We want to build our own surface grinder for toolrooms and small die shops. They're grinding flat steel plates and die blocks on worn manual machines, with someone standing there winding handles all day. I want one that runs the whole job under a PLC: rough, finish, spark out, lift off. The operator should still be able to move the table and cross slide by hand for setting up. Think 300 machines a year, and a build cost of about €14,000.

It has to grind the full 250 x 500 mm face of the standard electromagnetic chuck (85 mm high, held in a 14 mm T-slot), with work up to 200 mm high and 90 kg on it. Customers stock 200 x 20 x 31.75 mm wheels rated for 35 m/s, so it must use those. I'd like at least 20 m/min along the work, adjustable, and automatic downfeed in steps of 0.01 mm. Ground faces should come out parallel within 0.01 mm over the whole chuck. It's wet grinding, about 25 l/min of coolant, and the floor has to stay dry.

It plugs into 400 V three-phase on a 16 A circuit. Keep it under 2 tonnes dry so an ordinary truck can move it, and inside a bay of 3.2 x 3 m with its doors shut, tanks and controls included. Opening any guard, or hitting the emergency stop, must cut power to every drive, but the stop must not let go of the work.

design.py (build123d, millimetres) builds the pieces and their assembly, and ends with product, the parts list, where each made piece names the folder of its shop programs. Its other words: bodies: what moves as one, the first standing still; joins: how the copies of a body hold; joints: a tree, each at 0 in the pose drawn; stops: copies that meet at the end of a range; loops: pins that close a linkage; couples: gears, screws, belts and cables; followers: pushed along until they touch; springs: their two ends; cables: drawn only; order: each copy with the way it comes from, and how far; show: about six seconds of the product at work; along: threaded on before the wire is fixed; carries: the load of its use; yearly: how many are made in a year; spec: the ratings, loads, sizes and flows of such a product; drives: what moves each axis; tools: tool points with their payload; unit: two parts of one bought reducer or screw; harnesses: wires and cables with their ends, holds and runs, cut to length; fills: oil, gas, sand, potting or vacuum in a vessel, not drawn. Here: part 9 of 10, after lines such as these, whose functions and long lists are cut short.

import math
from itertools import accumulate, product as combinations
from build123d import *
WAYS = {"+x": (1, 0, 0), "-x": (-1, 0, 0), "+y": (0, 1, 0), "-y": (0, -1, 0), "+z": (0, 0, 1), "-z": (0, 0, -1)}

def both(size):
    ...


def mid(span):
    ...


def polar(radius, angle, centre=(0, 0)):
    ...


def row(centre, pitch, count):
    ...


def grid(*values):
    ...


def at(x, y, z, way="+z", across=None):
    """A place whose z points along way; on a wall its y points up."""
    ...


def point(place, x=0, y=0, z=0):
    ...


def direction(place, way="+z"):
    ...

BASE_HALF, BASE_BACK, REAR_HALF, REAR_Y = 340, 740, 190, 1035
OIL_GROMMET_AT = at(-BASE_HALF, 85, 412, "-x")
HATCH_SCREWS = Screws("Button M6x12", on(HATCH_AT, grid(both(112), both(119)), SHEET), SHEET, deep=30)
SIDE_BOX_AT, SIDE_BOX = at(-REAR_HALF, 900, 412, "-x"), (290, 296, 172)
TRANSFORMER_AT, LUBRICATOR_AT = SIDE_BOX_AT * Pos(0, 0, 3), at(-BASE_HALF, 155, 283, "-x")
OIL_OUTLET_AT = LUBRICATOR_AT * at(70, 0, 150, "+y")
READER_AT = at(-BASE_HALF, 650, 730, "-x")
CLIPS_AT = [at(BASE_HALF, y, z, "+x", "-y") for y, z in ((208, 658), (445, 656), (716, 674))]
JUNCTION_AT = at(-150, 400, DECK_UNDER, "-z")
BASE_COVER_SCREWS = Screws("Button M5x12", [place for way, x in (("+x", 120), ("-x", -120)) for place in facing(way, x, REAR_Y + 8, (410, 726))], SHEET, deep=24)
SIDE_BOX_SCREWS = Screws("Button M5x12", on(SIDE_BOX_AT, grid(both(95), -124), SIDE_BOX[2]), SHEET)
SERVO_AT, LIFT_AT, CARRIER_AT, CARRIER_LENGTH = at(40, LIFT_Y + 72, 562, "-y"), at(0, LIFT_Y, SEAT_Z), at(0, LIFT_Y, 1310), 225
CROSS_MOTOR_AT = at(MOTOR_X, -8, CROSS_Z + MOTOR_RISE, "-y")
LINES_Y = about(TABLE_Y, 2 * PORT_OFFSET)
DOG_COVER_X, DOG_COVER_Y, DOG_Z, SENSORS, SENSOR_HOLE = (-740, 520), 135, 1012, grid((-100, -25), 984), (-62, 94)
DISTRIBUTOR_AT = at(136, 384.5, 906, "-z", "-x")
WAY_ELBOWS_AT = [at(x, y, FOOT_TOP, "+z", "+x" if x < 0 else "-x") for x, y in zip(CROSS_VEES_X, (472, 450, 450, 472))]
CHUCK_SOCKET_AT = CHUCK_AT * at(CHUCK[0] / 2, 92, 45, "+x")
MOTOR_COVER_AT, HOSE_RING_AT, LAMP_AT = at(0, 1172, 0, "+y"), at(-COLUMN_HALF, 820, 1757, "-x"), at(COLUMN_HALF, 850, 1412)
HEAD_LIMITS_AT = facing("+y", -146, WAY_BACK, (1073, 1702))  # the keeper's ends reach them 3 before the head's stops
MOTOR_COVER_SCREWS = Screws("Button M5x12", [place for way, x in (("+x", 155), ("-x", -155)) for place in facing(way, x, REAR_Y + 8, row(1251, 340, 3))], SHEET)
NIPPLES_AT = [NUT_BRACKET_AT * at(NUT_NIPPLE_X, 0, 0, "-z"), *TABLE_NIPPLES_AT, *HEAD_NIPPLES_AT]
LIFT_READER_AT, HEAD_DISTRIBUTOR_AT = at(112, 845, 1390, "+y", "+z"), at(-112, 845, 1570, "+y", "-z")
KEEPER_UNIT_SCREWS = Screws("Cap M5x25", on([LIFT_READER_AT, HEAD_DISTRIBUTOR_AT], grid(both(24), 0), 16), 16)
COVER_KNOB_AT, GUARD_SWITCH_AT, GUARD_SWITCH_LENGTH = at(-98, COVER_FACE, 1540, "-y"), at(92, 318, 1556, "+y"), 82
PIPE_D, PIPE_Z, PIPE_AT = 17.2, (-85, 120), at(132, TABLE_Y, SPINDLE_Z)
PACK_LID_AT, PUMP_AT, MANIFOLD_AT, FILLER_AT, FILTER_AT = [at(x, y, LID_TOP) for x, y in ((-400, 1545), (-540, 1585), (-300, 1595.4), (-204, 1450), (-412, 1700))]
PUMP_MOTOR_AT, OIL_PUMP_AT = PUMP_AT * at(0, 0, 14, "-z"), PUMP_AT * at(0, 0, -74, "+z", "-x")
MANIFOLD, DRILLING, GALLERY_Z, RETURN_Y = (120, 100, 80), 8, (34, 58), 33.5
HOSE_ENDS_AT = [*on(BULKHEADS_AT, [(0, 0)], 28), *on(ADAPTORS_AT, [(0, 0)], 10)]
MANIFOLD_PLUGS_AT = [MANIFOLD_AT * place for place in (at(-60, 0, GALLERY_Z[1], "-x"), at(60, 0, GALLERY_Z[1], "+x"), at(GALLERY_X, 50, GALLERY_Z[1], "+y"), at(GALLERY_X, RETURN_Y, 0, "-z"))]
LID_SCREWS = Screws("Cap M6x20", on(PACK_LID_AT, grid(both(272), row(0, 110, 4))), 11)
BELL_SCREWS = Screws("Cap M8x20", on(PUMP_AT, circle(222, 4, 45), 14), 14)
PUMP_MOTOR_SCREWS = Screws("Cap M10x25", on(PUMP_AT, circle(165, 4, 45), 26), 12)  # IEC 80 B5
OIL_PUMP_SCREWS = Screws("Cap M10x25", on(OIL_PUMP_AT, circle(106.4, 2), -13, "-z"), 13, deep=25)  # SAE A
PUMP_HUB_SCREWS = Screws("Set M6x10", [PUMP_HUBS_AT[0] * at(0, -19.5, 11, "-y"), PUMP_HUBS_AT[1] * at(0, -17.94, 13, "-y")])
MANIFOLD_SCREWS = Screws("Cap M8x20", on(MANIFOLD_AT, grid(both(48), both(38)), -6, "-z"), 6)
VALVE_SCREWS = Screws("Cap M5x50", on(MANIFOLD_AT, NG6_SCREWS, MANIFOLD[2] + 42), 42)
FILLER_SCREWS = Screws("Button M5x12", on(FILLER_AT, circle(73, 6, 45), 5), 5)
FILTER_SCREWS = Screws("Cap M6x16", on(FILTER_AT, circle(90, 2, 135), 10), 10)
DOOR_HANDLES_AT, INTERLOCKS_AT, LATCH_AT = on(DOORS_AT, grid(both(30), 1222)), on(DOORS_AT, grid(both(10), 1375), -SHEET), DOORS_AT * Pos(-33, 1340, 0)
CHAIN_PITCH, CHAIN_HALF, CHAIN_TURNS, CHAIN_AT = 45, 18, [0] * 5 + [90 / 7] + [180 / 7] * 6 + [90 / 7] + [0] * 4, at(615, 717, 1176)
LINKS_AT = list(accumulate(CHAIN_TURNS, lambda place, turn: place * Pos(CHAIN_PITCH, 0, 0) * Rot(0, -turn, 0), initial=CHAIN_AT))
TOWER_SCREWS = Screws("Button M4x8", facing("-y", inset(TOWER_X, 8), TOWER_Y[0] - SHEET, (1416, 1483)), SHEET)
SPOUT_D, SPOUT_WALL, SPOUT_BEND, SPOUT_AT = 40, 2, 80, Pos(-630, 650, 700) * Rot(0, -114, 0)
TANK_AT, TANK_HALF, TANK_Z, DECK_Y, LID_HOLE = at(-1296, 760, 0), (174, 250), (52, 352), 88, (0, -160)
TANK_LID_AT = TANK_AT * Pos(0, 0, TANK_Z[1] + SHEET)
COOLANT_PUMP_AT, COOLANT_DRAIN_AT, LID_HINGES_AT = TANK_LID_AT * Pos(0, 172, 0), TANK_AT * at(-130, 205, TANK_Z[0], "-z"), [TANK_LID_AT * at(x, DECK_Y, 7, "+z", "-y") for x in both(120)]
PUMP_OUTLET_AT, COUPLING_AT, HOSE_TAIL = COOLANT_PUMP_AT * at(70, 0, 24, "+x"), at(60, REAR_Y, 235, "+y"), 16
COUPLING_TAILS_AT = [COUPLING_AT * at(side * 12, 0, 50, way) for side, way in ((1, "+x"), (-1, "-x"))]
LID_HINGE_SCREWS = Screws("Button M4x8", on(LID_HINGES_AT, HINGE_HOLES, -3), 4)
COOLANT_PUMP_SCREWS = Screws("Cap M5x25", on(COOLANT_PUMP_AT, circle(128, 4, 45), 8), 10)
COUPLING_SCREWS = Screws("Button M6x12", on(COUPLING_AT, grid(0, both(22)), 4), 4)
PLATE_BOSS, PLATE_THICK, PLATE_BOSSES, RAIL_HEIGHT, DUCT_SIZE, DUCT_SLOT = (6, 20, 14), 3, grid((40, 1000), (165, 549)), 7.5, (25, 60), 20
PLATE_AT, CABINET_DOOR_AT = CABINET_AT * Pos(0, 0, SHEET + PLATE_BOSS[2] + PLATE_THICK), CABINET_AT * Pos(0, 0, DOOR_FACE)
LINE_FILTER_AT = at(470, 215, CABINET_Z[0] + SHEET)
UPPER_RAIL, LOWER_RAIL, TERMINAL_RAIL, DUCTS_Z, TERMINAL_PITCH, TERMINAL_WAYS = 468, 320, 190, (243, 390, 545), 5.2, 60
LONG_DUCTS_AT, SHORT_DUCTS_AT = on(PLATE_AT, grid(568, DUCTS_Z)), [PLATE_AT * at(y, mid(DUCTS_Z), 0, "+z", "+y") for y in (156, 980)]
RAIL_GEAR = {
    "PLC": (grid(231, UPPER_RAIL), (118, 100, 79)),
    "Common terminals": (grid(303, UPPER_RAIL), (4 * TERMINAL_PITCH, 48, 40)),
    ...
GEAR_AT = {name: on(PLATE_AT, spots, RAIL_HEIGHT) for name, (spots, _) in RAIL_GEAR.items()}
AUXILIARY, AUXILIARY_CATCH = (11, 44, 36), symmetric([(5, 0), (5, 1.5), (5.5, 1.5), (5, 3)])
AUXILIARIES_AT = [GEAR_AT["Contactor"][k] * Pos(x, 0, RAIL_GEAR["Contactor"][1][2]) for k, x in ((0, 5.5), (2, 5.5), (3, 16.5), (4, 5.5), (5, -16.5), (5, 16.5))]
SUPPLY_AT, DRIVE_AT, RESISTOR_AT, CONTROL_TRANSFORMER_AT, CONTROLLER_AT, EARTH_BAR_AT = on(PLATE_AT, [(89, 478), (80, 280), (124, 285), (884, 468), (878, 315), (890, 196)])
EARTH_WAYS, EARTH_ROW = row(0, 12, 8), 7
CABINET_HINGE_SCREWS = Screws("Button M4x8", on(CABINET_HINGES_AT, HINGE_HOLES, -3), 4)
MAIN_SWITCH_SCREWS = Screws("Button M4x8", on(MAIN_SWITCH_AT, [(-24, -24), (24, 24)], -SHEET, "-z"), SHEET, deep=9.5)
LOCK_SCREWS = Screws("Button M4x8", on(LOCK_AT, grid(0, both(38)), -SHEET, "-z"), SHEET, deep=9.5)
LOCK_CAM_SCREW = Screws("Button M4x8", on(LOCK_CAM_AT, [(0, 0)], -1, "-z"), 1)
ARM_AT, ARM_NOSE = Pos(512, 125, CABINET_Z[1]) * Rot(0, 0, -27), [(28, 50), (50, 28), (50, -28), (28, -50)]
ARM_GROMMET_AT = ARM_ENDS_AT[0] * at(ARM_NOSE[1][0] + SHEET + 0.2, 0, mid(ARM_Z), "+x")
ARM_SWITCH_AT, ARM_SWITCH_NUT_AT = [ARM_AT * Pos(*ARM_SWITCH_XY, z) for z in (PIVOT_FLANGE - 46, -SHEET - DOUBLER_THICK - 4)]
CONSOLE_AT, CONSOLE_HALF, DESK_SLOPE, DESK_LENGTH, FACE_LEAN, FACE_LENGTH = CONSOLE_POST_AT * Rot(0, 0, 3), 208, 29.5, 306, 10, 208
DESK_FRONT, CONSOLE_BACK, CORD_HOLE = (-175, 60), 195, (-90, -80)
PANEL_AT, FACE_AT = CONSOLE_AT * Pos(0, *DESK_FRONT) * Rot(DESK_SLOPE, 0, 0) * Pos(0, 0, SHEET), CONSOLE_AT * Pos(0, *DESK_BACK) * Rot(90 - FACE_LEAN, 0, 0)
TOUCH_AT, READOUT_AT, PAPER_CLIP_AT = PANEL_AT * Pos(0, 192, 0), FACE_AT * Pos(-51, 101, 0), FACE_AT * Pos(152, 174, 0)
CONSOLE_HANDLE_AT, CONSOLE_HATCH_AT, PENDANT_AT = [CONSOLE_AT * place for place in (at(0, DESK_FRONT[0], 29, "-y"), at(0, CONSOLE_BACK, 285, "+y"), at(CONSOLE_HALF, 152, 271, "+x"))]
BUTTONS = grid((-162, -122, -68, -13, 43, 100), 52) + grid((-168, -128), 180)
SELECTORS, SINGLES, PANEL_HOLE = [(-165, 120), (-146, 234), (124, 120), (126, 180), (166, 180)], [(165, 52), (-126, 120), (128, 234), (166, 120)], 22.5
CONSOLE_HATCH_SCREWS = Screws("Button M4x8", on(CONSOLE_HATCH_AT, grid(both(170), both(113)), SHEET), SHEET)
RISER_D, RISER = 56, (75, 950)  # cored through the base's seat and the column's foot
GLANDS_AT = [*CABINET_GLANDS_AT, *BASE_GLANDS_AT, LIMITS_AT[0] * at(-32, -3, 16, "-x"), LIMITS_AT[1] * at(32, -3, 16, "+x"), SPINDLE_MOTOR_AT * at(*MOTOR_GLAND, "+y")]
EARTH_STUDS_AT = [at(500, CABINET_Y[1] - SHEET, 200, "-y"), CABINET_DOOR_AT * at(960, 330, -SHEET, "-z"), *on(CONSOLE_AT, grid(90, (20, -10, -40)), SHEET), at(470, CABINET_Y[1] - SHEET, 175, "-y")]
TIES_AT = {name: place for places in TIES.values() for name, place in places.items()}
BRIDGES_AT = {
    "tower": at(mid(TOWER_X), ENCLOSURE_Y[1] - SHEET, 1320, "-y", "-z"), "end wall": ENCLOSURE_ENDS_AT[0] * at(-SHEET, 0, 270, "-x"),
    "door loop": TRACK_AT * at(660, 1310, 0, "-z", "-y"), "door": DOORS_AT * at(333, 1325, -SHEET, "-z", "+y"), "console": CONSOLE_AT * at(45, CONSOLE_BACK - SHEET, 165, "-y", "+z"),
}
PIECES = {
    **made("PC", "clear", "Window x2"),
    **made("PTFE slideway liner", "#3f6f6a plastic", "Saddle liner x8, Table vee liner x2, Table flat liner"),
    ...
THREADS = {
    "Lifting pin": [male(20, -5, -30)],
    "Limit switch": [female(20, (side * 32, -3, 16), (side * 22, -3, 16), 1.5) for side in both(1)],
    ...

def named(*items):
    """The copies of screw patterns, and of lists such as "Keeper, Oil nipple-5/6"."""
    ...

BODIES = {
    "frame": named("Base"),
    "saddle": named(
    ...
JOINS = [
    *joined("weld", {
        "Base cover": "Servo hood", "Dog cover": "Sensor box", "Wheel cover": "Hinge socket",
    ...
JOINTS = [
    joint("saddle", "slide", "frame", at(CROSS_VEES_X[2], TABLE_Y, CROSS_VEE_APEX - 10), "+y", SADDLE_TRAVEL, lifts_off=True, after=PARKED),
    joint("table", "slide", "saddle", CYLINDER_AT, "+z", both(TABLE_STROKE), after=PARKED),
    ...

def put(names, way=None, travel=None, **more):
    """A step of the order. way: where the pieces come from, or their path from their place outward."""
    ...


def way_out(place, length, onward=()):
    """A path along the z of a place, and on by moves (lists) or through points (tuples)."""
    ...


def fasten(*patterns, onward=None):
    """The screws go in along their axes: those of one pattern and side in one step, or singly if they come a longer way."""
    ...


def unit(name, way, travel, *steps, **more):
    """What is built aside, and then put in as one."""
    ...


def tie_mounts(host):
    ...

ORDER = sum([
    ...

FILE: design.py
    unit("coolant tank", "-x", 100, put("Coolant trough"), put("Coolant baffle", "+z", 320), put("Coolant tank end-1", "-y", 20), put("Coolant tank end-2", "+y", 20),
         put("Chest handle-1", "-y", 20), put("Chest handle-2", "+y", 20), put("Tank socket-1", "-z", 70), unit("pump deck", "+z", 40, put("Pump deck"), put("Weld nut-5/6/7/8", "-z", 30)),
         put("Coolant lid", "+z", 40), put("Drain plug-1", "-z", 70), put("Lid handle, Hinge leaf-3/4, Hinge flap-3/4", "+z", 20), put("Coolant pump", "+z", 320),
         fasten(LID_HINGE_SCREWS, COOLANT_PUMP_SCREWS), tie_mounts("Pump deck"), put("Hose clip-1", "+x", 120)),
    put("Hose coupling", "+y", 150), fasten(COUPLING_SCREWS), put("Hose clip-2", [[-60, 0, 0]]), put("Hose clip-3", [[60, 0, 0]]),
    unit("hydraulic unit", "+y", 100, put("Oil trough"), put("Lid nut", [[0, 0, -20], [0, 420, 0]]), put("Oil baffle", "+y", 110), put("Oil tank end-1", "-y", 20), put("Oil tank end-2", "+y", 20),
         put("Oil tank skid, Tank socket-2", "-z", 20), put("Tank socket-3", "-x", 20), put("Drain plug-2", "-z", 80), put("Sight glass", "-x", 30), put("Oil tank gasket", "+z", 20),
         unit("tank top", "+z", 400, put("Oil tank lid"),
              unit("pump set", "+z", 400, put("Pump motor case, Pump motor shaft"), put("Motor coupling hub", "-z", 50), put(PUMP_HUB_SCREWS.names[0], direction(PUMP_HUB_SCREWS.places[0]), 130), put("Pump spider", "-z", 30),
                   put("Bell housing", "-z", 80), fasten(PUMP_MOTOR_SCREWS, onward=[]),
                   unit("oil pump", "-z", 70, put("Oil pump case, Oil pump shaft"), put("Pump coupling hub", "+z", 50), put(PUMP_HUB_SCREWS.names[1], direction(PUMP_HUB_SCREWS.places[1]), 130)),
                   fasten(OIL_PUMP_SCREWS), put("Strainer", "-z", 30), put("Stud fitting-7", "+x", 120)),
              fasten(BELL_SCREWS), put("Pressure pipe", [[20, 0, 0], [0, 0, -400]]),
              unit("manifold", "+z", 320, put("Manifold"), *[put(f"Port plug-{k}", direction(plug), 20) for k, plug in enumerate(MANIFOLD_PLUGS_AT, 3)],
                   put("Stud fitting-8", "-z", 30), put("Return fitting-1", "+x", 30), put("Hose adaptor", "-y", 30), put("Relief valve", "+y", 40)),
              put("Return filter, Filler, Eye bolt", "+z", 600), put("Eye nut", "-z", 400), put("Return fitting-2", "+x", 320), put("Return pipe", "+x", 320), put("Directional valve", "+z", 220),
              fasten(MANIFOLD_SCREWS, FILTER_SCREWS, FILLER_SCREWS, VALVE_SCREWS), put("Pressure gauge, Hose end-3/4", "-y", 260), tie_mounts("Oil tank lid")),
         fasten(LID_SCREWS)),
    put("Long duct lid", "+x", 900), put("Short duct lid", [[60, 0, 0], [0, 0, -20], [800, 0, 0]]), put("Tower cover", "-y", 950), fasten(TOWER_SCREWS),
    unit("cabinet door", [[0, 9.5, 0], [100, 0, 0]], None, put("Cabinet door"), put("Earth stud-2, Door gasket, Document pocket", "-x", 40),
         put("Main switch plate, Main switch knob, Lock plate, Lock handle", "+x", 50), fasten(MAIN_SWITCH_SCREWS, LOCK_SCREWS), put("Lock cam", "-x", 20), put("Cam washer", "-x", 20),
         fasten(LOCK_CAM_SCREW)),
    put("Hinge leaf-1/2, Hinge flap-1/2", "+y", 760), put("Console hatch", way_out(CONSOLE_HATCH_AT, 30, [[0, 0, 300]])), put("Side hatch, Side box", [[-200, 0, 0]]),
    unit("base cover", [[0, 120, 0]], None, put("Base cover"), put("Servo hood", "+y", 20)), put("Motor cover", "+y", 760),
    fasten(CABINET_HINGE_SCREWS, CONSOLE_HATCH_SCREWS, HATCH_SCREWS, SIDE_BOX_SCREWS, MOTOR_COVER_SCREWS), fasten(BASE_COVER_SCREWS, onward=[[0, 150, 0], [0, 0, 1500]]),
], [])


# The free lengths of each harness from hold to hold, in the order of its runs; those of the moving loops stand in the runs
FREE_LENGTHS = {
    "Cabinet and console": [805, 280, 100, 120, 80, 80, 90, 195, 145], "Supply": [805], "Brake resistor": [120],
    "Servo motor": [185, 145, 37, 365, 1015, 165, 225, 355], "Cross limits and lubricator": [1125, 93, 445, 205, 440, 186, 840, 184],
    "Saddle and table": [1540, 42, 120, 190, 195, 680, 465, 395, 555, 305, 290, 355], "Spindle motor and head limits": [865, 480, 665, 268, 146, 53, 293, 293, 285],
    "Lamp and wheel cover": [1015, 395, 285, 119, 215, 510], "Servo transformer": [725, 455, 90, 90], "Hydraulic unit": [1780, 84, 115, 195, 315], "Coolant pump": [2220, 290],
    "Scales": [370, 590, 200, 635, 195, 235, 280, 245, 930, 170, 150], "Table line A": [1745], "Table line B": [1705], "Coolant feed": [1325],
    "Coolant to the nozzle": [330, 785, 1230], "Way oil feed": [235, 565], "Way oil to the cross nut": [245], "Way oil to the head": [420, 1130], "Way oil to table way 1": [210],
    "Way oil to table way 2": [195], "Way oil to table way 3": [120], "Way oil to cross way 3": [140], "Way oil to cross way 4": [215], "Way oil to cross way 1": [190, 110, 255],
    "Way oil to cross way 2": [175, 110, 195], "Way oil to the ball nut": [345], "Way oil to the left way": [150], "Way oil to the right way": [240],
    "Way oil to the left keeper": [105], "Way oil to the right keeper": [355],
}


# Wiring. An end is a terminal block with the nets of its pins; each net is wired from end to end in the order in which they stand
# Each protective conductor, PE/ and what it earths, is one wire from a screw of its own on the earth bar, or from a welded stud of its own
WIRE_SIZES = {
    ("1.5 mm2 flex green-yellow", 0): "PE",
    ("1.5 mm2 flex black", 7.7): "L1 L2 L3 R0 S0 T0 R S T",
    ("1.5 mm2 flex black", 4.6): "R1 S1 T1 U1 V1 W1",
    ("0.75 mm2 flex black", 2.6): "R2 S2 T2 U2 V2 W2 R4 S4 T4 U5 V5 W5 U6 V6 W6 DC+ DUMP",
    ("0.75 mm2 flex black", 1.3): "R3 S3 T3 U3 V3 W3 R5 S5 U4 V4 W4 R6 S6",
    ("0.75 mm2 flex red", 1.5): "L N L7 L8 N8 L10 L11 L12 L13 N9 LAMP C+ C-",
    ("1.5 mm2 flex red", 2.5): "L9",
    ("0.5 mm2 flex red", 2.5): "+24V HALF SAFE CLEAR YA YB",
    ("0.5 mm2 flex blue", 2.5): "0V",
}
SIGNAL_WIRE = ("0.5 mm2 flex red", 0.2)
FIELD = {
    "supply": "L1 L2 L3", "cross limits": "+24V I4 I5", "lubricator": "L12 N", "cross motor": "U4 V4 W4", "table switches": "+24V 0V I2 I3", "table": "E1 E2 E4 E5 C+ C-",
    "spindle motor": "U1 V1 W1", "head limits": "+24V 0V TOP BOTTOM", "lamp and guard": "E2 E3 E5 E6 LAMP N9", "to transformer": "U5 V5 W5", "from transformer": "U6 V6 W6",
    "pump motor": "U2 V2 W2", "valve": "YA YB 0V", "coolant pump": "U3 V3 W3",
}
# The earth bar's upper and lower row of screws
CABINET_EARTHS = ["filter", "drive", "24V", "PLC", "console", "controller", "transformer", "cabinet"]
FIELD_EARTHS = ["supply", "lubricator", "cross motor", "table", "spindle motor", "to transformer", "pump motor", "coolant pump"]

# The nets at the top and at the bottom of each unit. Stop button, doors and wheel cover break two chains: E1 to E3 holds contactor 7, E4 to E6 contactor 9.
# SAFE is live through both of these, and CLEAR while the arm is parked as well. The PLC compares E3 with E6, and starts nothing unless both have DROPPED since the last stop
CIRCUIT = {
    "PLC": [("+24V 0V I0 I1 I2, I3 I4 I5 SAFE I7, I8 I9 I10 I11 I12, I13 I14 I15 I16 I17", "Q0 Q1 Q2 Q3 Q4, Q5 Q6 Q7 Q8 Q9, Q10 Q11, PARK E3 E6 DROPPED")],
    "Common terminals": [("0V PE/PLC", "+24V PARK 0V")],
    "Isolator": [("L1 L2 L3", "R0 S0 T0")],
    "Relay": [("Q2 SAFE", "0V K1"), ("Q3 HELD", "0V K2"), ("Q4 SAFE", "0V K3"), ("Q5 CLEAR", "0V J4"), ("Q6 CLEAR", "0V J5"), ("Q7 CLEAR", "0V YA"), ("Q8 CLEAR", "0V YB"),
              ("SOUND SAFE", "0V HELD"), ("PARK SAFE", "0V CLEAR"), ("K2 L", "0V L12")],
    "Motor breaker": [("R S T", f"R{k} S{k} T{k}") for k in (1, 2, 3, 4)],
    "Solid state relay": [("R5 STEP", "U4 0V"), ("S5 STEP", "V4 0V")],
    "Miniature breaker": [("R", "R6"), ("S", "S6"), ("L7", "L"), ("L8", "L10"), ("L13", "L9")],
    "Contactor": [*[(f"R{k} S{k} T{k} K{k}", f"U{k} V{k} W{k} 0V") for k in (1, 2, 3)], ("R3 S3 T3 K4", "R5 S5 W4 0V"), ("R3 S3 T3 K5", "S5 R5 W4 0V"),
                  ("R4 S4 T4 SAFE", "U5 V5 W5 0V"), ("+24V E3, +24V", "HALF 0V BACK"), ("L10 K8", "L11 0V"), ("HALF E6 BACK", "SAFE 0V DROPPED")],
    "Timer": [("Q9 CLEAR", "0V STEP")],
    "Auxiliary contact": [("+24V", "ON1"), ("+24V", "ON3"), ("J5", "K5"), ("J4", "K4"), ("+24V", "ON6"), ("Q11", "ENABLE")],
}
DESK = {
    **{f"Button body-{k}": (spot, 45, f"+24V I{k + 7} {lamp} 0V") for k, (spot, lamp) in enumerate(zip(BUTTONS, "ON6 ON1 K2 ON3 K4 K5 K8 HELD".split()), 1)},
    **{f"Selector body-{k}": (spot, 45, nets) for k, (spot, nets) in enumerate(zip(SELECTORS, ("+24V I16", "+24V I17", "+24V K8", "+24V MAG", "L13 LAMP")), 1)},
    "Stop button body-1": (SINGLES[0], 45, "+24V E1, +24V E4"), "Chuck potentiometer-1": (SINGLES[1], 30, "POT1 POT2 POT3"), "Buzzer-1": (SINGLES[2], 30, "Q10 0V"),
}
DUCT_X, ENTRIES, WIRED_AFTER = point(PLATE_AT, z=DUCT_SIZE[1] / 2)[0], {"Motor breaker": 40, "Timer": 44}, "@hydraulic unit"


def end(copy, place, nets="", by="screw", **more):
    """The wires leave along the place's z, and stand in a row along its x."""
    return {"on": named(copy)[0], "by": by, "at": point(place), "out": direction(place), "row": direction(place, "+x"), **more}, nets


def tie(name, d, aside=0):
    kind, places = ("Tie mount", TIES_AT) if name in TIES_AT else ("Tie bridge", BRIDGES_AT)
    return {name: {"tie": f"{kind}-{list(places).index(name) + 1}", "at": point(places[name], 0, aside, 6.2 + d / 2), "along": direction(places[name], "+x")}}


def grip(name, copy, place):
    return {name: {"by": copy, "at": point(place), "along": direction(place)}}


def gland(k):
    return grip(f"gland {k}", f"Cable gland-{k}", GLANDS_AT[k - 1] * Pos(0, 0, 9))


def fork(name, spot, way):
    return {name: {"at": spot, "along": WAYS[way] if isinstance(way, str) else way}}


def run(*via, **more):
    """Ends and holds by name, with the points by which the fitter leads it; a number is a free length."""
    steps = []
    for step, following in zip(via, via[1:]):
        steps += [step, 0] if isinstance(step, str) and not isinstance(following, int) else [step]
    return {"via": [*steps, via[-1]], **more}


def dressed(*via, **more):
    return run(*via, dressed=True, **more)


def harness(name, ends, holds, runs, cables=(), after=WIRED_AFTER):
    pins = {}
    for key, (_, nets) in ends.items():
        for k, net in enumerate(nets.split(), 1):
            pins.setdefault(net, []).append(f"{key}.{k}")
    lengths = iter(FREE_LENGTHS.get(name, ()))
    for entry in runs:
        entry["via"] = [next(lengths, 0) if step == 0 and "dressed" not in entry else step for step in entry["via"]]
    sizes = {net: size for size, nets in WIRE_SIZES.items() for net in nets.split()}
    return {"name": name, "after": after, "ends": {key: entry for key, (entry, _) in ends.items()}, "holds": {key: entry for hold in holds for key, entry in hold.items()}, "runs": runs,
            "wires": [[net, *pair, *sizes.get(net, SIGNAL_WIRE)] for label, chain in pins.items() for net in label.split("/")[:1] for pair in zip(chain, chain[1:])],
            "cables": [dict(zip(("kind", "d", "from", "to", "amps"), cable)) for cable in cables]}


def terminals(group, way):
    """A group of the terminal row, from above (+y) or from below."""
    counts = [len(nets.split()) for nets in FIELD.values()]
    k = list(FIELD).index(group)
    place = at(TERMINAL_PITCH * (sum(counts[:k]) + counts[k] / 2 - sum(counts) / 2), WAYS[way][1] * RAIL_GEAR["Terminal row"][1][1] / 2, 26, way, "+x")
    return end("Terminal row", GEAR_AT["Terminal row"][0] * place, FIELD[group], "ferrule", pitch=TERMINAL_PITCH)


def earth(of):
    return "PE/" + of.replace(" ", "_")


def earthed(group):
    return f"{FIELD[group]} {earth(group)}"


def earth_way(of):
    names, side, out = (FIELD_EARTHS, -1, "-y") if of in FIELD_EARTHS else (CABINET_EARTHS, 1, "+y")
    return end("Earth bar", EARTH_BAR_AT * at(EARTH_WAYS[names.index(of)], side * (EARTH_ROW + 4), 8, out, "+x"), earth(of), "ferrule")


def side_by_side(blocks, width):
    """The number, place and nets of each of the terminal blocks that share a width."""
    blocks = blocks.split(", ")
    return zip(range(1, len(blocks) + 1), row(0, width / len(blocks), len(blocks)), blocks)


def ducted_ends():
    """All that is wired from the long ducts, in the order of ducts and slots."""
    ends = {group: terminals(group, "+y") for group in FIELD}
    for kind, units in CIRCUIT.items():
        places, (width, height, _) = (GEAR_AT[kind], RAIL_GEAR[kind][1]) if kind in GEAR_AT else (AUXILIARIES_AT, AUXILIARY)
        for copy, place, sides in zip(named(kind), places, units):
            for side, way, blocks in zip(("top", "bottom"), ("+y", "-y"), sides):
                for k, x, nets in side_by_side(blocks, width):
                    pitch = width / 20 if kind == "PLC" else min(width / len(blocks.split()), 11)
                    ends[f"{copy} {side} {k}"] = end(copy, place * at(x, WAYS[way][1] * height / 2, ENTRIES.get(kind, 24), way, "+x"), nets, "ferrule", pitch=pitch)
    ends.update({
        "filter load": end("Line filter", LINE_FILTER_AT * at(-50, -24, 38, "-x"), "R S T"),
        "filter line": end("Line filter", LINE_FILTER_AT * at(-50, 24, 38, "-x"), "R0 S0 T0 PE/filter"),
        "primary": end("Control transformer", CONTROL_TRANSFORMER_AT * at(0, 41, 118, "+y"), "R6 S6 PE/transformer", pitch=7),
        "secondary": end("Control transformer", CONTROL_TRANSFORMER_AT * at(0, -41, 118, "-y"), "L7 N L8 N8 L9 N9", pitch=7),
        "chuck power": end("Chuck controller", CONTROLLER_AT * at(-30, -40, 56, "-y"), "L11 N8 PE/controller C+ C-"),
        "chuck control": end("Chuck controller", CONTROLLER_AT * at(30, -40, 56, "-y"), "+24V MAG SOUND POT1 POT2 POT3"),
        **{f"{of} earth way": earth_way(of) for of in CABINET_EARTHS[:-1]}})
    return sorted((min(DUCTS_Z, key=lambda z: abs(z - entry[0]["at"][2])), entry[0]["at"][1], key, entry) for key, entry in ends.items())


def cabinet_and_console():
    trunk_y, middle = SHORT_DUCTS_AT[0].position.Y, LONG_DUCTS_AT[0].position.Y
    mouths = [f"duct {k}" for k in (1, 2, 3)]
    ends = {
        "drive control": end("Servo drive", DRIVE_AT * at(0, 35, 170, "+z", "+y"), "+24V 0V Q0 Q1 ENABLE I7 TOP BOTTOM", "D-sub 9", exit=WAYS["+y"], keyed="socket, not pins"),
        "24 V supply": end("Power supply", SUPPLY_AT * at(0, -62, 18, "-y"), "L N PE/24V +24V 0V", pitch=9.5),
        "drive supply": end("Servo drive", DRIVE_AT * at(0, -81, 70, "-y"), "U6 V6 W6 L N PE/drive", pitch=6),
        "arm switch": end("Proximity switch-3", ARM_SWITCH_AT * at(0, 0, 0, "-z"), "+24V 0V PARK", "lead")}
    holds = [*[fork(mouth, (DUCT_X, trunk_y, z), "+z") for mouth, z in zip(mouths, DUCTS_Z)], fork("conduit", (445, 125, 525), "+x")]
    runs = [
        dressed("drive control", (540, 128, 318), (445, 128, 391), (395, 130, 391), mouths[1], cover="ties"), dressed(mouths[1], (380, 130, 388), (375, 95, 390), "24 V supply"),
        dressed(mouths[0], (DUCT_X, trunk_y, 180), (400, 130, 160), (425, 88, 162), "drive supply", cover="ties"),
        *[dressed(mouths[1], mouths[k], **{"in": "Short duct-1"}) for k in (0, 2)], dressed(mouths[2], (392, 135, 546), (412, 125, 535), "conduit", cover="ties"),
        dressed("conduit", (475, 140, 505), (528, 160, 505), "arm switch")]
    for k, (mouth, level) in enumerate(zip(mouths, DUCTS_Z), 1):
        slots_used = {}
        for z, y, key, entry in ducted_ends():
            if z == level:
                (x, _, height), slot = entry[0]["at"], middle + DUCT_SLOT * round((y - middle) / DUCT_SLOT)
                is_last = key in ("primary", "secondary")
                start = [slots_used[max(slots_used)], (DUCT_X, slot, z)] if is_last else [slots_used.setdefault(slot, f"{mouth} slot {len(slots_used) + 1}")]
                outside = z + math.copysign(15 if x < DUCT_X + 20 else 20, height - z)
                ends[key] = entry
                runs.append(dressed(*start, (DUCT_X, slot, outside), *[(x - 4, y, outside)] * (x > DUCT_X + 50), key))
        runs[-1]["cover"] = "ties"
        holds += [fork(name, (DUCT_X, slot, level), "+y") for slot, name in slots_used.items()]
        runs.append(dressed(mouth, *slots_used.values(), **{"in": f"Long duct-{k}"}))
    # Through the arm to the console, where a tied loom runs under each half of the desk
    holds.append(fork("console", point(CONSOLE_AT, 8, 0, 20), "+z"))
    runs.append(run("conduit", (500, 125, 545), *[point(ARM_AT, x, 0, z) for x, z in ((0, 20), (5, 90), (70, 115), (440, 118), (518, 145))], "console", cover="spiral"))
    for side, half in zip(both(1), ("left", "right")):
        stations = {f"{half} desk {k}": (side * x, y) for k, (x, y) in enumerate(((35, 85), (85, 85), (135, 85), (146, 150)), 1)}
        holds += [fork(name, point(PANEL_AT, *spot, -72), direction(PANEL_AT, "+y" if spot[1] > 100 else "+x")) for name, spot in stations.items()]
        runs.append(dressed("console", *stations, cover="ties"))
        for copy, (spot, depth, blocks) in sorted(DESK.items(), key=lambda item: (item[1][0][1], abs(item[1][0][0]))):
            if side * spot[0] > 0:
                for k, x, nets in side_by_side(blocks, 20):
                    place = PANEL_AT * at(spot[0] + x, spot[1], -depth, "-z")
                    ends[f"{copy} {k}"] = end(copy, place, nets, pitch=4)
                    runs.append(dressed(min(stations, key=lambda name: math.dist(stations[name], spot)), point(place, z=64 - depth), f"{copy} {k}"))
    ends.update({
        "PLC network": end("PLC", GEAR_AT["PLC"][0] * Pos(-45, -18, 79), by="RJ45"),
        "touch network": end("Touch panel", TOUCH_AT * at(30, 0, -34, "-z"), by="RJ45"),
        "touch supply": end("Touch panel", TOUCH_AT * at(-30, 0, -34, "-z"), "+24V 0V"),
        "readout": end("Readout", READOUT_AT * at(-70, -30, 0, "-z"), "L N PE/readout"),
        "panel earth": end("Control panel", PANEL_AT * at(-94, 132, -4.2, "-y", "-z"), "PE/panel", "ring M4"),
        **{f"{of} stud": end(f"Earth stud-{k}", EARTH_STUDS_AT[k - 1] * at(0, 0, 4, "-x", "+z"), earth(of), "ring M5") for k, of in enumerate(("console", "readout", "panel"), 3)},
        "pendant": ({"by": "splice", "at": point(CONSOLE_AT, *CORD_HOLE, 22), "along": WAYS["+z"], "body": "console"}, "+24V 0V I0 I1")})
    runs += [
        run("conduit", (412, 128, 495), (450, 130, 450), (520, 150, 445), (505, 186, 450), "PLC network"), dressed("console", point(CONSOLE_AT, -80, 110, 130), point(CONSOLE_AT, -121, 153, 250), "readout", cover="ties"),
        *[run("console", key) for key in ("touch network", "touch supply", "console stud", "readout stud", "panel stud")],
        run("console", point(PANEL_AT, -94, 95, -38), "panel earth"), run("console", point(CONSOLE_AT, -60, -55, 42), "pendant")]
    return harness("Cabinet and console", ends, holds, runs, [("Cat6", 5.5, "PLC network", "touch network")])


def field(name, k, groups, ends, holds, runs):
    """A harness from groups of the terminal row and their screws on the earth bar, out by the cabinet's gland k."""
    (x, y, floor), near = point(GLANDS_AT[k - 1]), {group: terminals(group, "-y") for group in groups}
    earths = {f"{group} earth": earth_way(group) for group in groups if group in FIELD_EARTHS}
    lane, crest = x - 48 + 4 * k, floor + 62 + 3 * k
    fans = [dressed(group, *[(across, entry["at"][1], floor + up) for across, up in ((entry["at"][0] + 5, 14), (lane, 16), (lane + 4, 45 + 3 * k))], (x - 12, y - 8, crest), "inside")
            for group, (entry, _) in near.items()]
    fans += [dressed(key, *[(across, entry["at"][1], floor + 16) for across in (entry["at"][0] + 5, lane + 20)], (lane + 30, entry["at"][1] - 10, crest), (x, y + 16, crest), "inside", cover="ties")
             for key, (entry, _) in earths.items()]
    return harness(name, {**near, **earths, **ends}, [gland(k), fork("inside", (x, y, floor + 36), "-z"), *holds], [*fans, dressed("inside", f"gland {k}", cover=CONDUIT), *runs])


def under_cabinet(k, y):
    """From a gland down and to the rear, as far as y."""
    x, start, _ = point(GLANDS_AT[k - 1])
    return f"gland {k}", (x - 12, start + 14, 50), (x - 95 + 6 * k, mid((start, y)) + 20, 30), (300, y, 45)


def into_base(k, y):
    return *under_cabinet(k, y), (REAR_HALF - 10, y, 85)


def hose(name, kind, d, start, finish, holds, *via, after=WIRED_AFTER, **more):
    """start and finish: a copy, and the place of its mouth."""
    ends = {"in": end(*start, by="fitting"), "out": end(*finish, by="fitting")}
    return harness(name, ends, holds, [run("in", *via, "out", **more)], [(kind, d, "in", "out")], after)


def oil_tube(name, start, finish, *via, holds=(), **more):
    return hose(f"Way oil to {name}", "white nylon hose 4x2.5", 4, start, finish, holds, *via, **more)


def outlet(copy, place, count, k):
    return copy, place * Pos(row(0, 13, count)[k], 14, 34)


def nipple(k):
    return f"Oil nipple-{k}", NIPPLES_AT[k - 1] * Pos(0, 0, 14)


def elbow(k):
    return f"Oil elbow-{k}", WAY_ELBOWS_AT[k - 1] * at(16, 0, 10, "+x")


CONDUIT, THIN_CONDUIT = "conduit 12", "conduit 8"
JUNCTION, SADDLE_OIL, HEAD_OIL = ("Oil junction", JUNCTION_AT, 3), ("Saddle distributor", DISTRIBUTOR_AT, 7), ("Head distributor", HEAD_DISTRIBUTOR_AT, 5)
HARNESSES = [
    cabinet_and_console(),
    field("Supply", 1, ["supply"], {"mains": ({"by": "open", "at": (540, 1150, 9), "out": WAYS["-y"]}, earthed("supply"))}, [],
          [run("gland 1", (485, 480, 40), (540, 600, 9), "mains", cover="grey " + CONDUIT)]),
    harness("Cabinet earth", {
        "bar": earth_way("cabinet"), "body": end("Earth stud-6", EARTH_STUDS_AT[5] * at(0, 0, 4, "-x", "+z"), earth("cabinet"), "ring M5")},
        [], [dressed("bar", (385, 938, 224), (410, 975, 195), (420, 1018, 175), "body")]),
    harness("Door earth", {
        "body": end("Earth stud-1", EARTH_STUDS_AT[0] * at(0, 0, 6, "+y", "+z"), "PE", "ring M5"), "door": end("Earth stud-2", EARTH_STUDS_AT[1] * at(0, 0, 4, "-y", "+z"), "PE", "ring M5")},
        [], [run("body", 400, (510, 1000, 400), (560, 970, 440), "door")], after="Hinge leaf-1"),
    harness("Brake resistor", {"resistor": end("Brake resistor", RESISTOR_AT * at(0, 82.5, 50, "+y"), "DC+ DUMP", "lead"), "drive": end("Servo drive", DRIVE_AT * at(0, 81, 80, "+y"), "DC+ DUMP")},
            [], [run("resistor", (420, 102, 410), "drive")]),
    harness("Servo motor", {
        "drive power": end("Servo drive", DRIVE_AT * at(-12, -10, 170, "+z", "+y"), by="pluggable 5.08 6", exit=WAYS["-y"], fitted_in_place=True),
        "drive encoder": end("Servo drive", DRIVE_AT * at(-12, -52, 170, "+z", "+y"), by="D-sub 9", exit=WAYS["-y"], keyed="pins, not socket", fitted_in_place=True),
        "power": end("Servo motor case", SERVO_AT * at(0, 52, -110, "+y"), by="M17", exit=WAYS["-y"]), "encoder": end("Servo motor case", SERVO_AT * at(0, 52, -168, "+y"), by="M12 8")},
        [fork("inside", (500, 84, 158), "-z"), gland(9), tie("servo", 16), tie("servo riser", 16), fork("motor", (156, 900, 560), "+z")],
        [run("drive power", (540, 22, 250), (510, 40, 190), "inside"), run("drive encoder", (545, 25, 215), (520, 50, 185), "inside"),
         run("inside", "gland 9", (480, 110, 45), (400, 230, 100), "servo", (375, 700, 100), (300, 880, 120), (180, 890, 130), (135, 900, 220), "servo riser", "motor", cover="spiral"),
         run("motor", (110, 880, 635), "power"), run("motor", (120, 930, 700), (50, 1010, 720), "encoder")],
        [("servo cable 4x0.75 with brake pair", 7, "drive power", "power", 3), ("encoder cable", 6, "drive encoder", "encoder", 0.2)]),
    field("Cross limits and lubricator", 2, ["cross limits", "lubricator"], {
        "front": end("Limit switch-1", GLANDS_AT[12] * Pos(0, 0, -10), "+24V I4"), "rear": end("Limit switch-2", GLANDS_AT[13] * Pos(0, 0, -10), "+24V I5"),
        "pump": end("Lubricator", LUBRICATOR_AT * at(-45, 110, 95, "+y"), earthed("lubricator"))},
        [tie("switch riser", 16), fork("fork", (306, 400, 420), "+z"), *map(gland, (10, 11, 12))],
        [run(*via, cover=CONDUIT) for via in (
            (*into_base(2, 800), (115, 750, 120), (150, 620, 160), (280, 440, 200), "switch riser", "fork"),
            ("fork", (270, 290, 580), (255, 215, 675), "gland 11", (410, 240, 690), (375, 280, 712), "front"), ("fork", (270, 500, 580), (255, 575, 675), "gland 12", (410, 560, 690), (375, 525, 712), "rear"),
            ("fork", (270, 330, 530), (100, 200, 540), "gland 10", (-420, 198, 490), "pump"))]),
    field("Saddle and table", 3, ["cross motor", "table switches", "table"], {
        "motor": end("Cross motor case", CROSS_MOTOR_AT * at(0, 0, -160, "-z"), earthed("cross motor")),
        **{f"switch {k}": end(f"Proximity switch-{k}", at(x, DOG_COVER_Y - 36, z, "-y"), f"+24V 0V I{k + 1}", "lead") for k, (x, z) in enumerate(SENSORS, 1)},
        "magnet": end("Chuck socket", CHUCK_SOCKET_AT * Pos(0, 0, 18), "C+ C- PE/table", "M12 power 3", fitted_in_place=True),
        "interlock": end("Interlock switch", INTERLOCKS_AT[1] * at(8, -5, -8, "+x"), "E1 E2 E4 E5", "lead")},
        [tie("saddle loop", 16), tie("saddle", 16), fork("fork", (175, 240, 900), "-y"), tie("sensors", 6), fork("box", (*SENSOR_HOLE, 950), "+z"), tie("saddle side", 12), tie("chain", 12),
         {"chain head": {"tie": f"Chain link-{len(LINKS_AT)}", "at": point(LINKS_AT[-1], CHAIN_PITCH / 2, 0, 9), "along": WAYS["+x"]}}, tie("tower", 12), *[tie(name, 5) for name in ("end wall", "door loop", "door")]],
        [run(*into_base(3, 825), (85, 760, 120), (100, 620, 160), (160, 250, 200), (175, 140, 340), "saddle loop", 680, (175, 470, 680), "saddle", "fork", cover=CONDUIT),
         run("fork", (150, 200, 865), "motor", cover="sleeve"), run("fork", (130, 180, 912), "sensors", (-50, 140, 900), (-62, 97, 905), "box", cover="sleeve"),
         *[dressed("box", (x + way * 16, 80, 975), f"switch {k}") for k, way, (x, _) in zip((1, 2), (1, -1), SENSORS)],
         run("fork", (220, 190, 895), (275, 260, 890), (280, 480, 890), (330, 525, 890), (385, 580, 895), "saddle side", (380, 770, 1000), (480, 720, 1160), "chain", cover=THIN_CONDUIT),
         run("chain", 790, "chain head", chain=True, cover=THIN_CONDUIT),
         run("chain head", (643, 717, 1400), (641, 700, 1462), (641, 600, 1468), "tower", cover="sleeve"), run("tower", (635, 570, 1180), (590, 540, 1110), (420, 450, 1115), "magnet", cover=THIN_CONDUIT),
         run("tower", (670, 550, 1265), "end wall", (690, 170, 1360), (662, 126, 1345), "door loop", 480, (500, 135, 1190), "door", (300, 126, 1370), "interlock", cover="sleeve")]),
    field("Spindle motor and head limits", 4, ["spindle motor", "head limits"], {
        "motor": end("Spindle motor case", GLANDS_AT[14] * Pos(0, 0, -10), earthed("spindle motor")),
        "bottom": end("Head limit switch-1", HEAD_LIMITS_AT[0] * at(0, -15, 6, "-y"), "+24V 0V BOTTOM", "lead"),
        "top": end("Head limit switch-2", HEAD_LIMITS_AT[1] * at(0, 15, 6, "+y"), "+24V 0V TOP", "lead")},
        [tie("motor riser", 16), fork("fork", (RISER[0], RISER[1] + 10, 850), "+z"), tie("motor loop", 16), gland(15), fork("limits", (-142, 903, 950), "+z"), *[tie(name, 6) for name in ("low limit", "limit riser", "high limit")]],
        [run(*into_base(4, 850), (110, 880, 150), (140, 960, 280), "motor riser", (135, 975, 620), (80, 962, 735), "fork", (0, 970, 940), (-135, 975, 1080), "motor loop", 590, (-30, 975, 1670), "gland 15", cover=CONDUIT),
         dressed("gland 15", "motor"),
         run("fork", (20, 920, 900), "limits", cover="sleeve"), run("limits", (-146, 840, 1010), "bottom", cover="sleeve"),
         run("limits", "low limit", "limit riser", "high limit", (-150, 880, 1740), (-147, 845, 1765), "top", cover="sleeve")]),
    field("Lamp and wheel cover", 5, ["lamp and guard"], {
        "lamp": end("Lamp foot", LAMP_AT * at(24, 0, -36, "-z", "+y"), "LAMP N9"), "switch": end("Guard switch", GUARD_SWITCH_AT * Pos(0, 0, GUARD_SWITCH_LENGTH), "E2 E3 E5 E6", "lead")},
        [tie("lamp riser", 16), tie("column side", 16), fork("fork", (196, 860, 1260), "+z"), tie("guard loop", 12)],
        [run(*under_cabinet(5, 940), (215, 950, 150), "lamp riser", "column side", "fork", cover=CONDUIT), run("fork", "lamp", cover=THIN_CONDUIT),
         run("fork", "guard loop", (195, 720, 1570), (120, 540, 1545), "switch", cover=THIN_CONDUIT)]),
    field("Servo transformer", 6, ["to transformer", "from transformer"],
          {key: end("Servo transformer", TRANSFORMER_AT * at(x, -60, 106, "-y"), nets, pitch=10)
           for key, x, nets in (("to", -35, earthed("to transformer")), ("from", 35, FIELD["from transformer"]))},
          [tie("transformer", 16), fork("fork", point(SIDE_BOX_AT, 0, -130, 85), "+z")],
          [run(*into_base(6, 895), (70, 925, 190), "transformer", (-70, 925, 190), (-180, 890, 140), (-270, 900, 190), "fork", cover=CONDUIT), run("fork", "to"), run("fork", "from")]),
    field("Hydraulic unit", 7, ["pump motor", "valve"], {
        "motor": end("Pump motor case", PUMP_MOTOR_AT * at(42, 98, -90, "+x"), earthed("pump motor")),
        **{net: end("Directional valve", MANIFOLD_AT * at(x, -15, MANIFOLD[2] + 58, "-y"), f"{net} 0V") for net, x in (("YA", -62), ("YB", 62))}},
        [tie("oil tank", 16), fork("fork", (-420, 1445, 525), "+z")],
        [run("gland 7", (460, 800, 45), (400, 1100, 9), (100, 1240, 9), (-340, 1270, 30), (-420, 1290, 380), "oil tank", "fork", cover=CONDUIT),
         run("fork", (-440, 1480, 558), "motor", cover=THIN_CONDUIT), run("fork", (-385, 1490, 590), "YA", cover="sleeve"), run("fork", (-370, 1460, 600), (-250, 1510, 596), "YB", cover="sleeve")]),
    field("Coolant pump", 8, ["coolant pump"], {"motor": end("Coolant pump", COOLANT_PUMP_AT * at(-68, 28, 90, "+y"), earthed("coolant pump"))}, [tie("coolant tank", 16)],
          [run("gland 8", (450, 840, 45), (340, 1080, 9), (100, 1190, 9), (-800, 1150, 9), (-1040, 1020, 150), (-1090, 990, 350), "coolant tank", (-1280, 1040, 400), (-1360, 1020, 440), "motor", cover=CONDUIT)]),
    harness("Scales", {
        "cross": end("Scale reader", READER_AT * at(-32, 56, 12, "-x"), by="lead"), "lift": end("Lift reader", LIFT_READER_AT * at(-32, 0, 10, "-x"), by="lead"),
        **{f"{axis} input": end("Readout", READOUT_AT * at(x, -10, 0, "-z"), by="D-sub 9", exit=direction(READOUT_AT, "-y"), keyed="marked with its axis", fitted_in_place=True)
           for axis, x in (("cross", 20), ("lift", 75))}},
        [tie("left scale", 6), tie("scale loop", 6), tie("scale riser", 6), fork("fork", (235, 1010, 722), "-y"), tie("right scale", 11), grip("arm", "Cable grommet-1", ARM_GROMMET_AT),
         *[grip(f"clip {k}", f"Cable clip-{k}", place * at(0, 0, 6.5, "+x")) for k, place in enumerate(CLIPS_AT, 1)], tie("console", 12)],
        [run("cross", (-350, 750, 765), (-240, 820, 735), "left scale", (-175, 1050, 760), (0, 1065, 772), (190, 1075, 740), "fork"),
         run("lift", 430, (130, 900, 1150), "scale loop", (151, 978, 1330), "scale riser", (105, 1005, 990), (100, 1060, 915), (130, 1095, 830), (200, 1085, 740), "fork"),
         run("fork", (228, 930, 718), "right scale", (250, 770, 700), (335, 762, 678), "clip 3", "clip 2", "clip 1", 330, (365, 125, 625), (395, 130, 610), (395, 190, 665), "arm",
             *[point(ARM_AT, *spot) for spot in ((20, 24, 125), (420, 24, 112), (496, 8, 150), (500, 4, 235))], point(CONSOLE_AT, 5, 45, 60), point(CONSOLE_AT, 35, 140, 110), "console"),
         run("console", "cross input"), run("console", "lift input")],
        [("grey armoured flex cable", 6, axis, f"{axis} input", 0.1) for axis in ("cross", "lift")]),
    *[hose(f"Table line {port}", "black hydraulic hose 17x10", 17, *[(f"Hose end-{n + 1}", HOSE_ENDS_AT[n] * Pos(0, 0, 55)) for n in (k + 2, k)], [],
           (-400 + 50 * k, 1250, 480), (-520 + 50 * k, 950, 420), (-640 + 50 * k, 560, 480), (-700 + 30 * k, y + 60, 720), (-590, y, 860))
      for k, (port, y) in enumerate(zip("AB", LINES_Y))],
    hose("Coolant feed", "clear PVC hose 22x16", 22, ("Coolant pump", PUMP_OUTLET_AT * Pos(0, 0, 27)), ("Hose coupling", COUPLING_TAILS_AT[0] * Pos(0, 0, 30)), [], (-950, 960, 290), (-500, 1085, 150)),
    hose("Coolant to the nozzle", "black rubber hose 22x16", 22, ("Hose coupling", COUPLING_TAILS_AT[1] * Pos(0, 0, 30)), ("Hose fitting", PIPE_AT * Pos(0, 0, PIPE_Z[1] + 130)),
         [tie("coolant riser", 22), tie("coolant loop", 22)], (200, 1050, 300), "coolant riser", "coolant loop", (215, 930, 1560), (205, 700, 1860), (150, 470, 1910)),
    hose("Coolant drain", "blue corrugated PVC hose 44x40", 44, ("Tray spout", SPOUT_AT * Pos(0, 0, 105)), ("Coolant lid", TANK_LID_AT * Pos(-29, LID_HOLE[1], 0) * Rot(0, 55, 0)), [],
         720, (-1000, 630, 520)),
    hose("Way oil feed", "white nylon hose 6x4", 6, ("Oil outlet", OIL_OUTLET_AT * Pos(0, 0, 36)), ("Oil junction", JUNCTION_AT * Pos(0, 0, 30)), [grip("wall", "Oil grommet-1", OIL_GROMMET_AT)],
         (-470, 85, 405), "wall", (-240, 120, 470), (-155, 380, 620)),
    oil_tube("the cross nut", outlet(*JUNCTION, 0), nipple(1), (-100, 345, 660)),
    oil_tube("the saddle", outlet(*JUNCTION, 1), ("Saddle distributor", DISTRIBUTOR_AT * Pos(0, 0, 30)), 700, (0, 385, 530), (130, 385, 700)),
    oil_tube("the head", outlet(*JUNCTION, 2), ("Head distributor", HEAD_DISTRIBUTOR_AT * at(-46.5, 0, 8, "-x")), (-110, 450, 680), "oil riser", (72, 890, 720), (75, 935, 790), (40, 935, 870),
             (-145, 935, 1060), "oil loop", 390, (-132, 895, 1690), holds=[tie("oil riser", 4), tie("oil loop", 4)]),
    *[oil_tube(f"table way {k - 1}", outlet(*SADDLE_OIL, port), nipple(k), spot) for k, port, spot in ((2, 3, (112, 320, 845)), (3, 2, (152, 335, 835)), (4, 4, (112, 428, 845)))],
    *[oil_tube(f"cross way {k}", outlet(*SADDLE_OIL, k - 3), elbow(k), (130 + 13 * k, 385 + 10 * k, 832), (195, 384 + 22 * k, 838), after="@saddle") for k in (3, 4)],
    *[oil_tube(f"cross way {k}", outlet(*SADDLE_OIL, k + 4), elbow(k), (135 - 13 * k, 425, 840), (130 - 13 * k, 466 - 5 * k, 875), "way oil", "left way oil", (-190, 494 - 22 * k, 860),
               holds=[tie(name, 4, 4.4 * k - 6.6) for name in ("way oil", "left way oil")], after="@saddle") for k in (1, 2)],
    *[oil_tube(name, outlet(*HEAD_OIL, port), nipple(k), *via, after=KEEPER_UNIT_SCREWS.names[-1]) for name, port, k, via in (
        ("the ball nut", 3, 5, [(-112, 912, 1520), (-90, 890, 1370)]), ("the left way", 2, 6, [(-85, 895, 1605)]), ("the right way", 0, 7, [(-60, 895, 1650)]),
        ("the left keeper", 4, 8, [(-122, 897, 1510)]), ("the right keeper", 1, 9, [(-60, 912, 1595), (70, 890, 1580), (106, 885, 1505)]))],
]


def pendant_cord(turns=46, radius=11, pitch=10.5):
    """It hangs in a coil under the pendant, and rises in a loop to the console's floor."""
    x, y, top = point(CONSOLE_AT.inverse() * PENDANT_AT, 0, -100, 18)
    coil = [(*polar(radius, 90 * k, (x + radius, y - 75 * (k / 4 / turns) ** 1.6)), top - 76 - pitch * k / 4) for k in range(4 * turns + 1)]
    line = [(x, y, top), (x, y, top - 50), *coil, (205, 50, -405), (112, -20, -430), (47, -60, -387), (9, -80, -288), (-37, -80, -174), (-81, -80, -94), *grid(*CORD_HOLE, (-26, 22))]
    points = [Vector(point(CONSOLE_AT, *spot)) for spot in line]
    return [["console", list(here), list((after - before).normalized())] for before, here, after in zip(points[:1] + points, points, points[1:] + points[-1:])]


def running(seconds, turns, **moves):
    return {"move": {**moves, "spindle": 360 * turns, "oil pump": 180 * turns}, "seconds": seconds}


product = {
    "name": "PLC surface grinder 250 x 500",
    "yearly": 300,
    "pieces": {name: {**entry, "threads": THREADS[name]} if name in THREADS else entry for name, entry in PIECES.items()},
    "bodies": BODIES,
    "joins": JOINS,
    "joints": JOINTS,
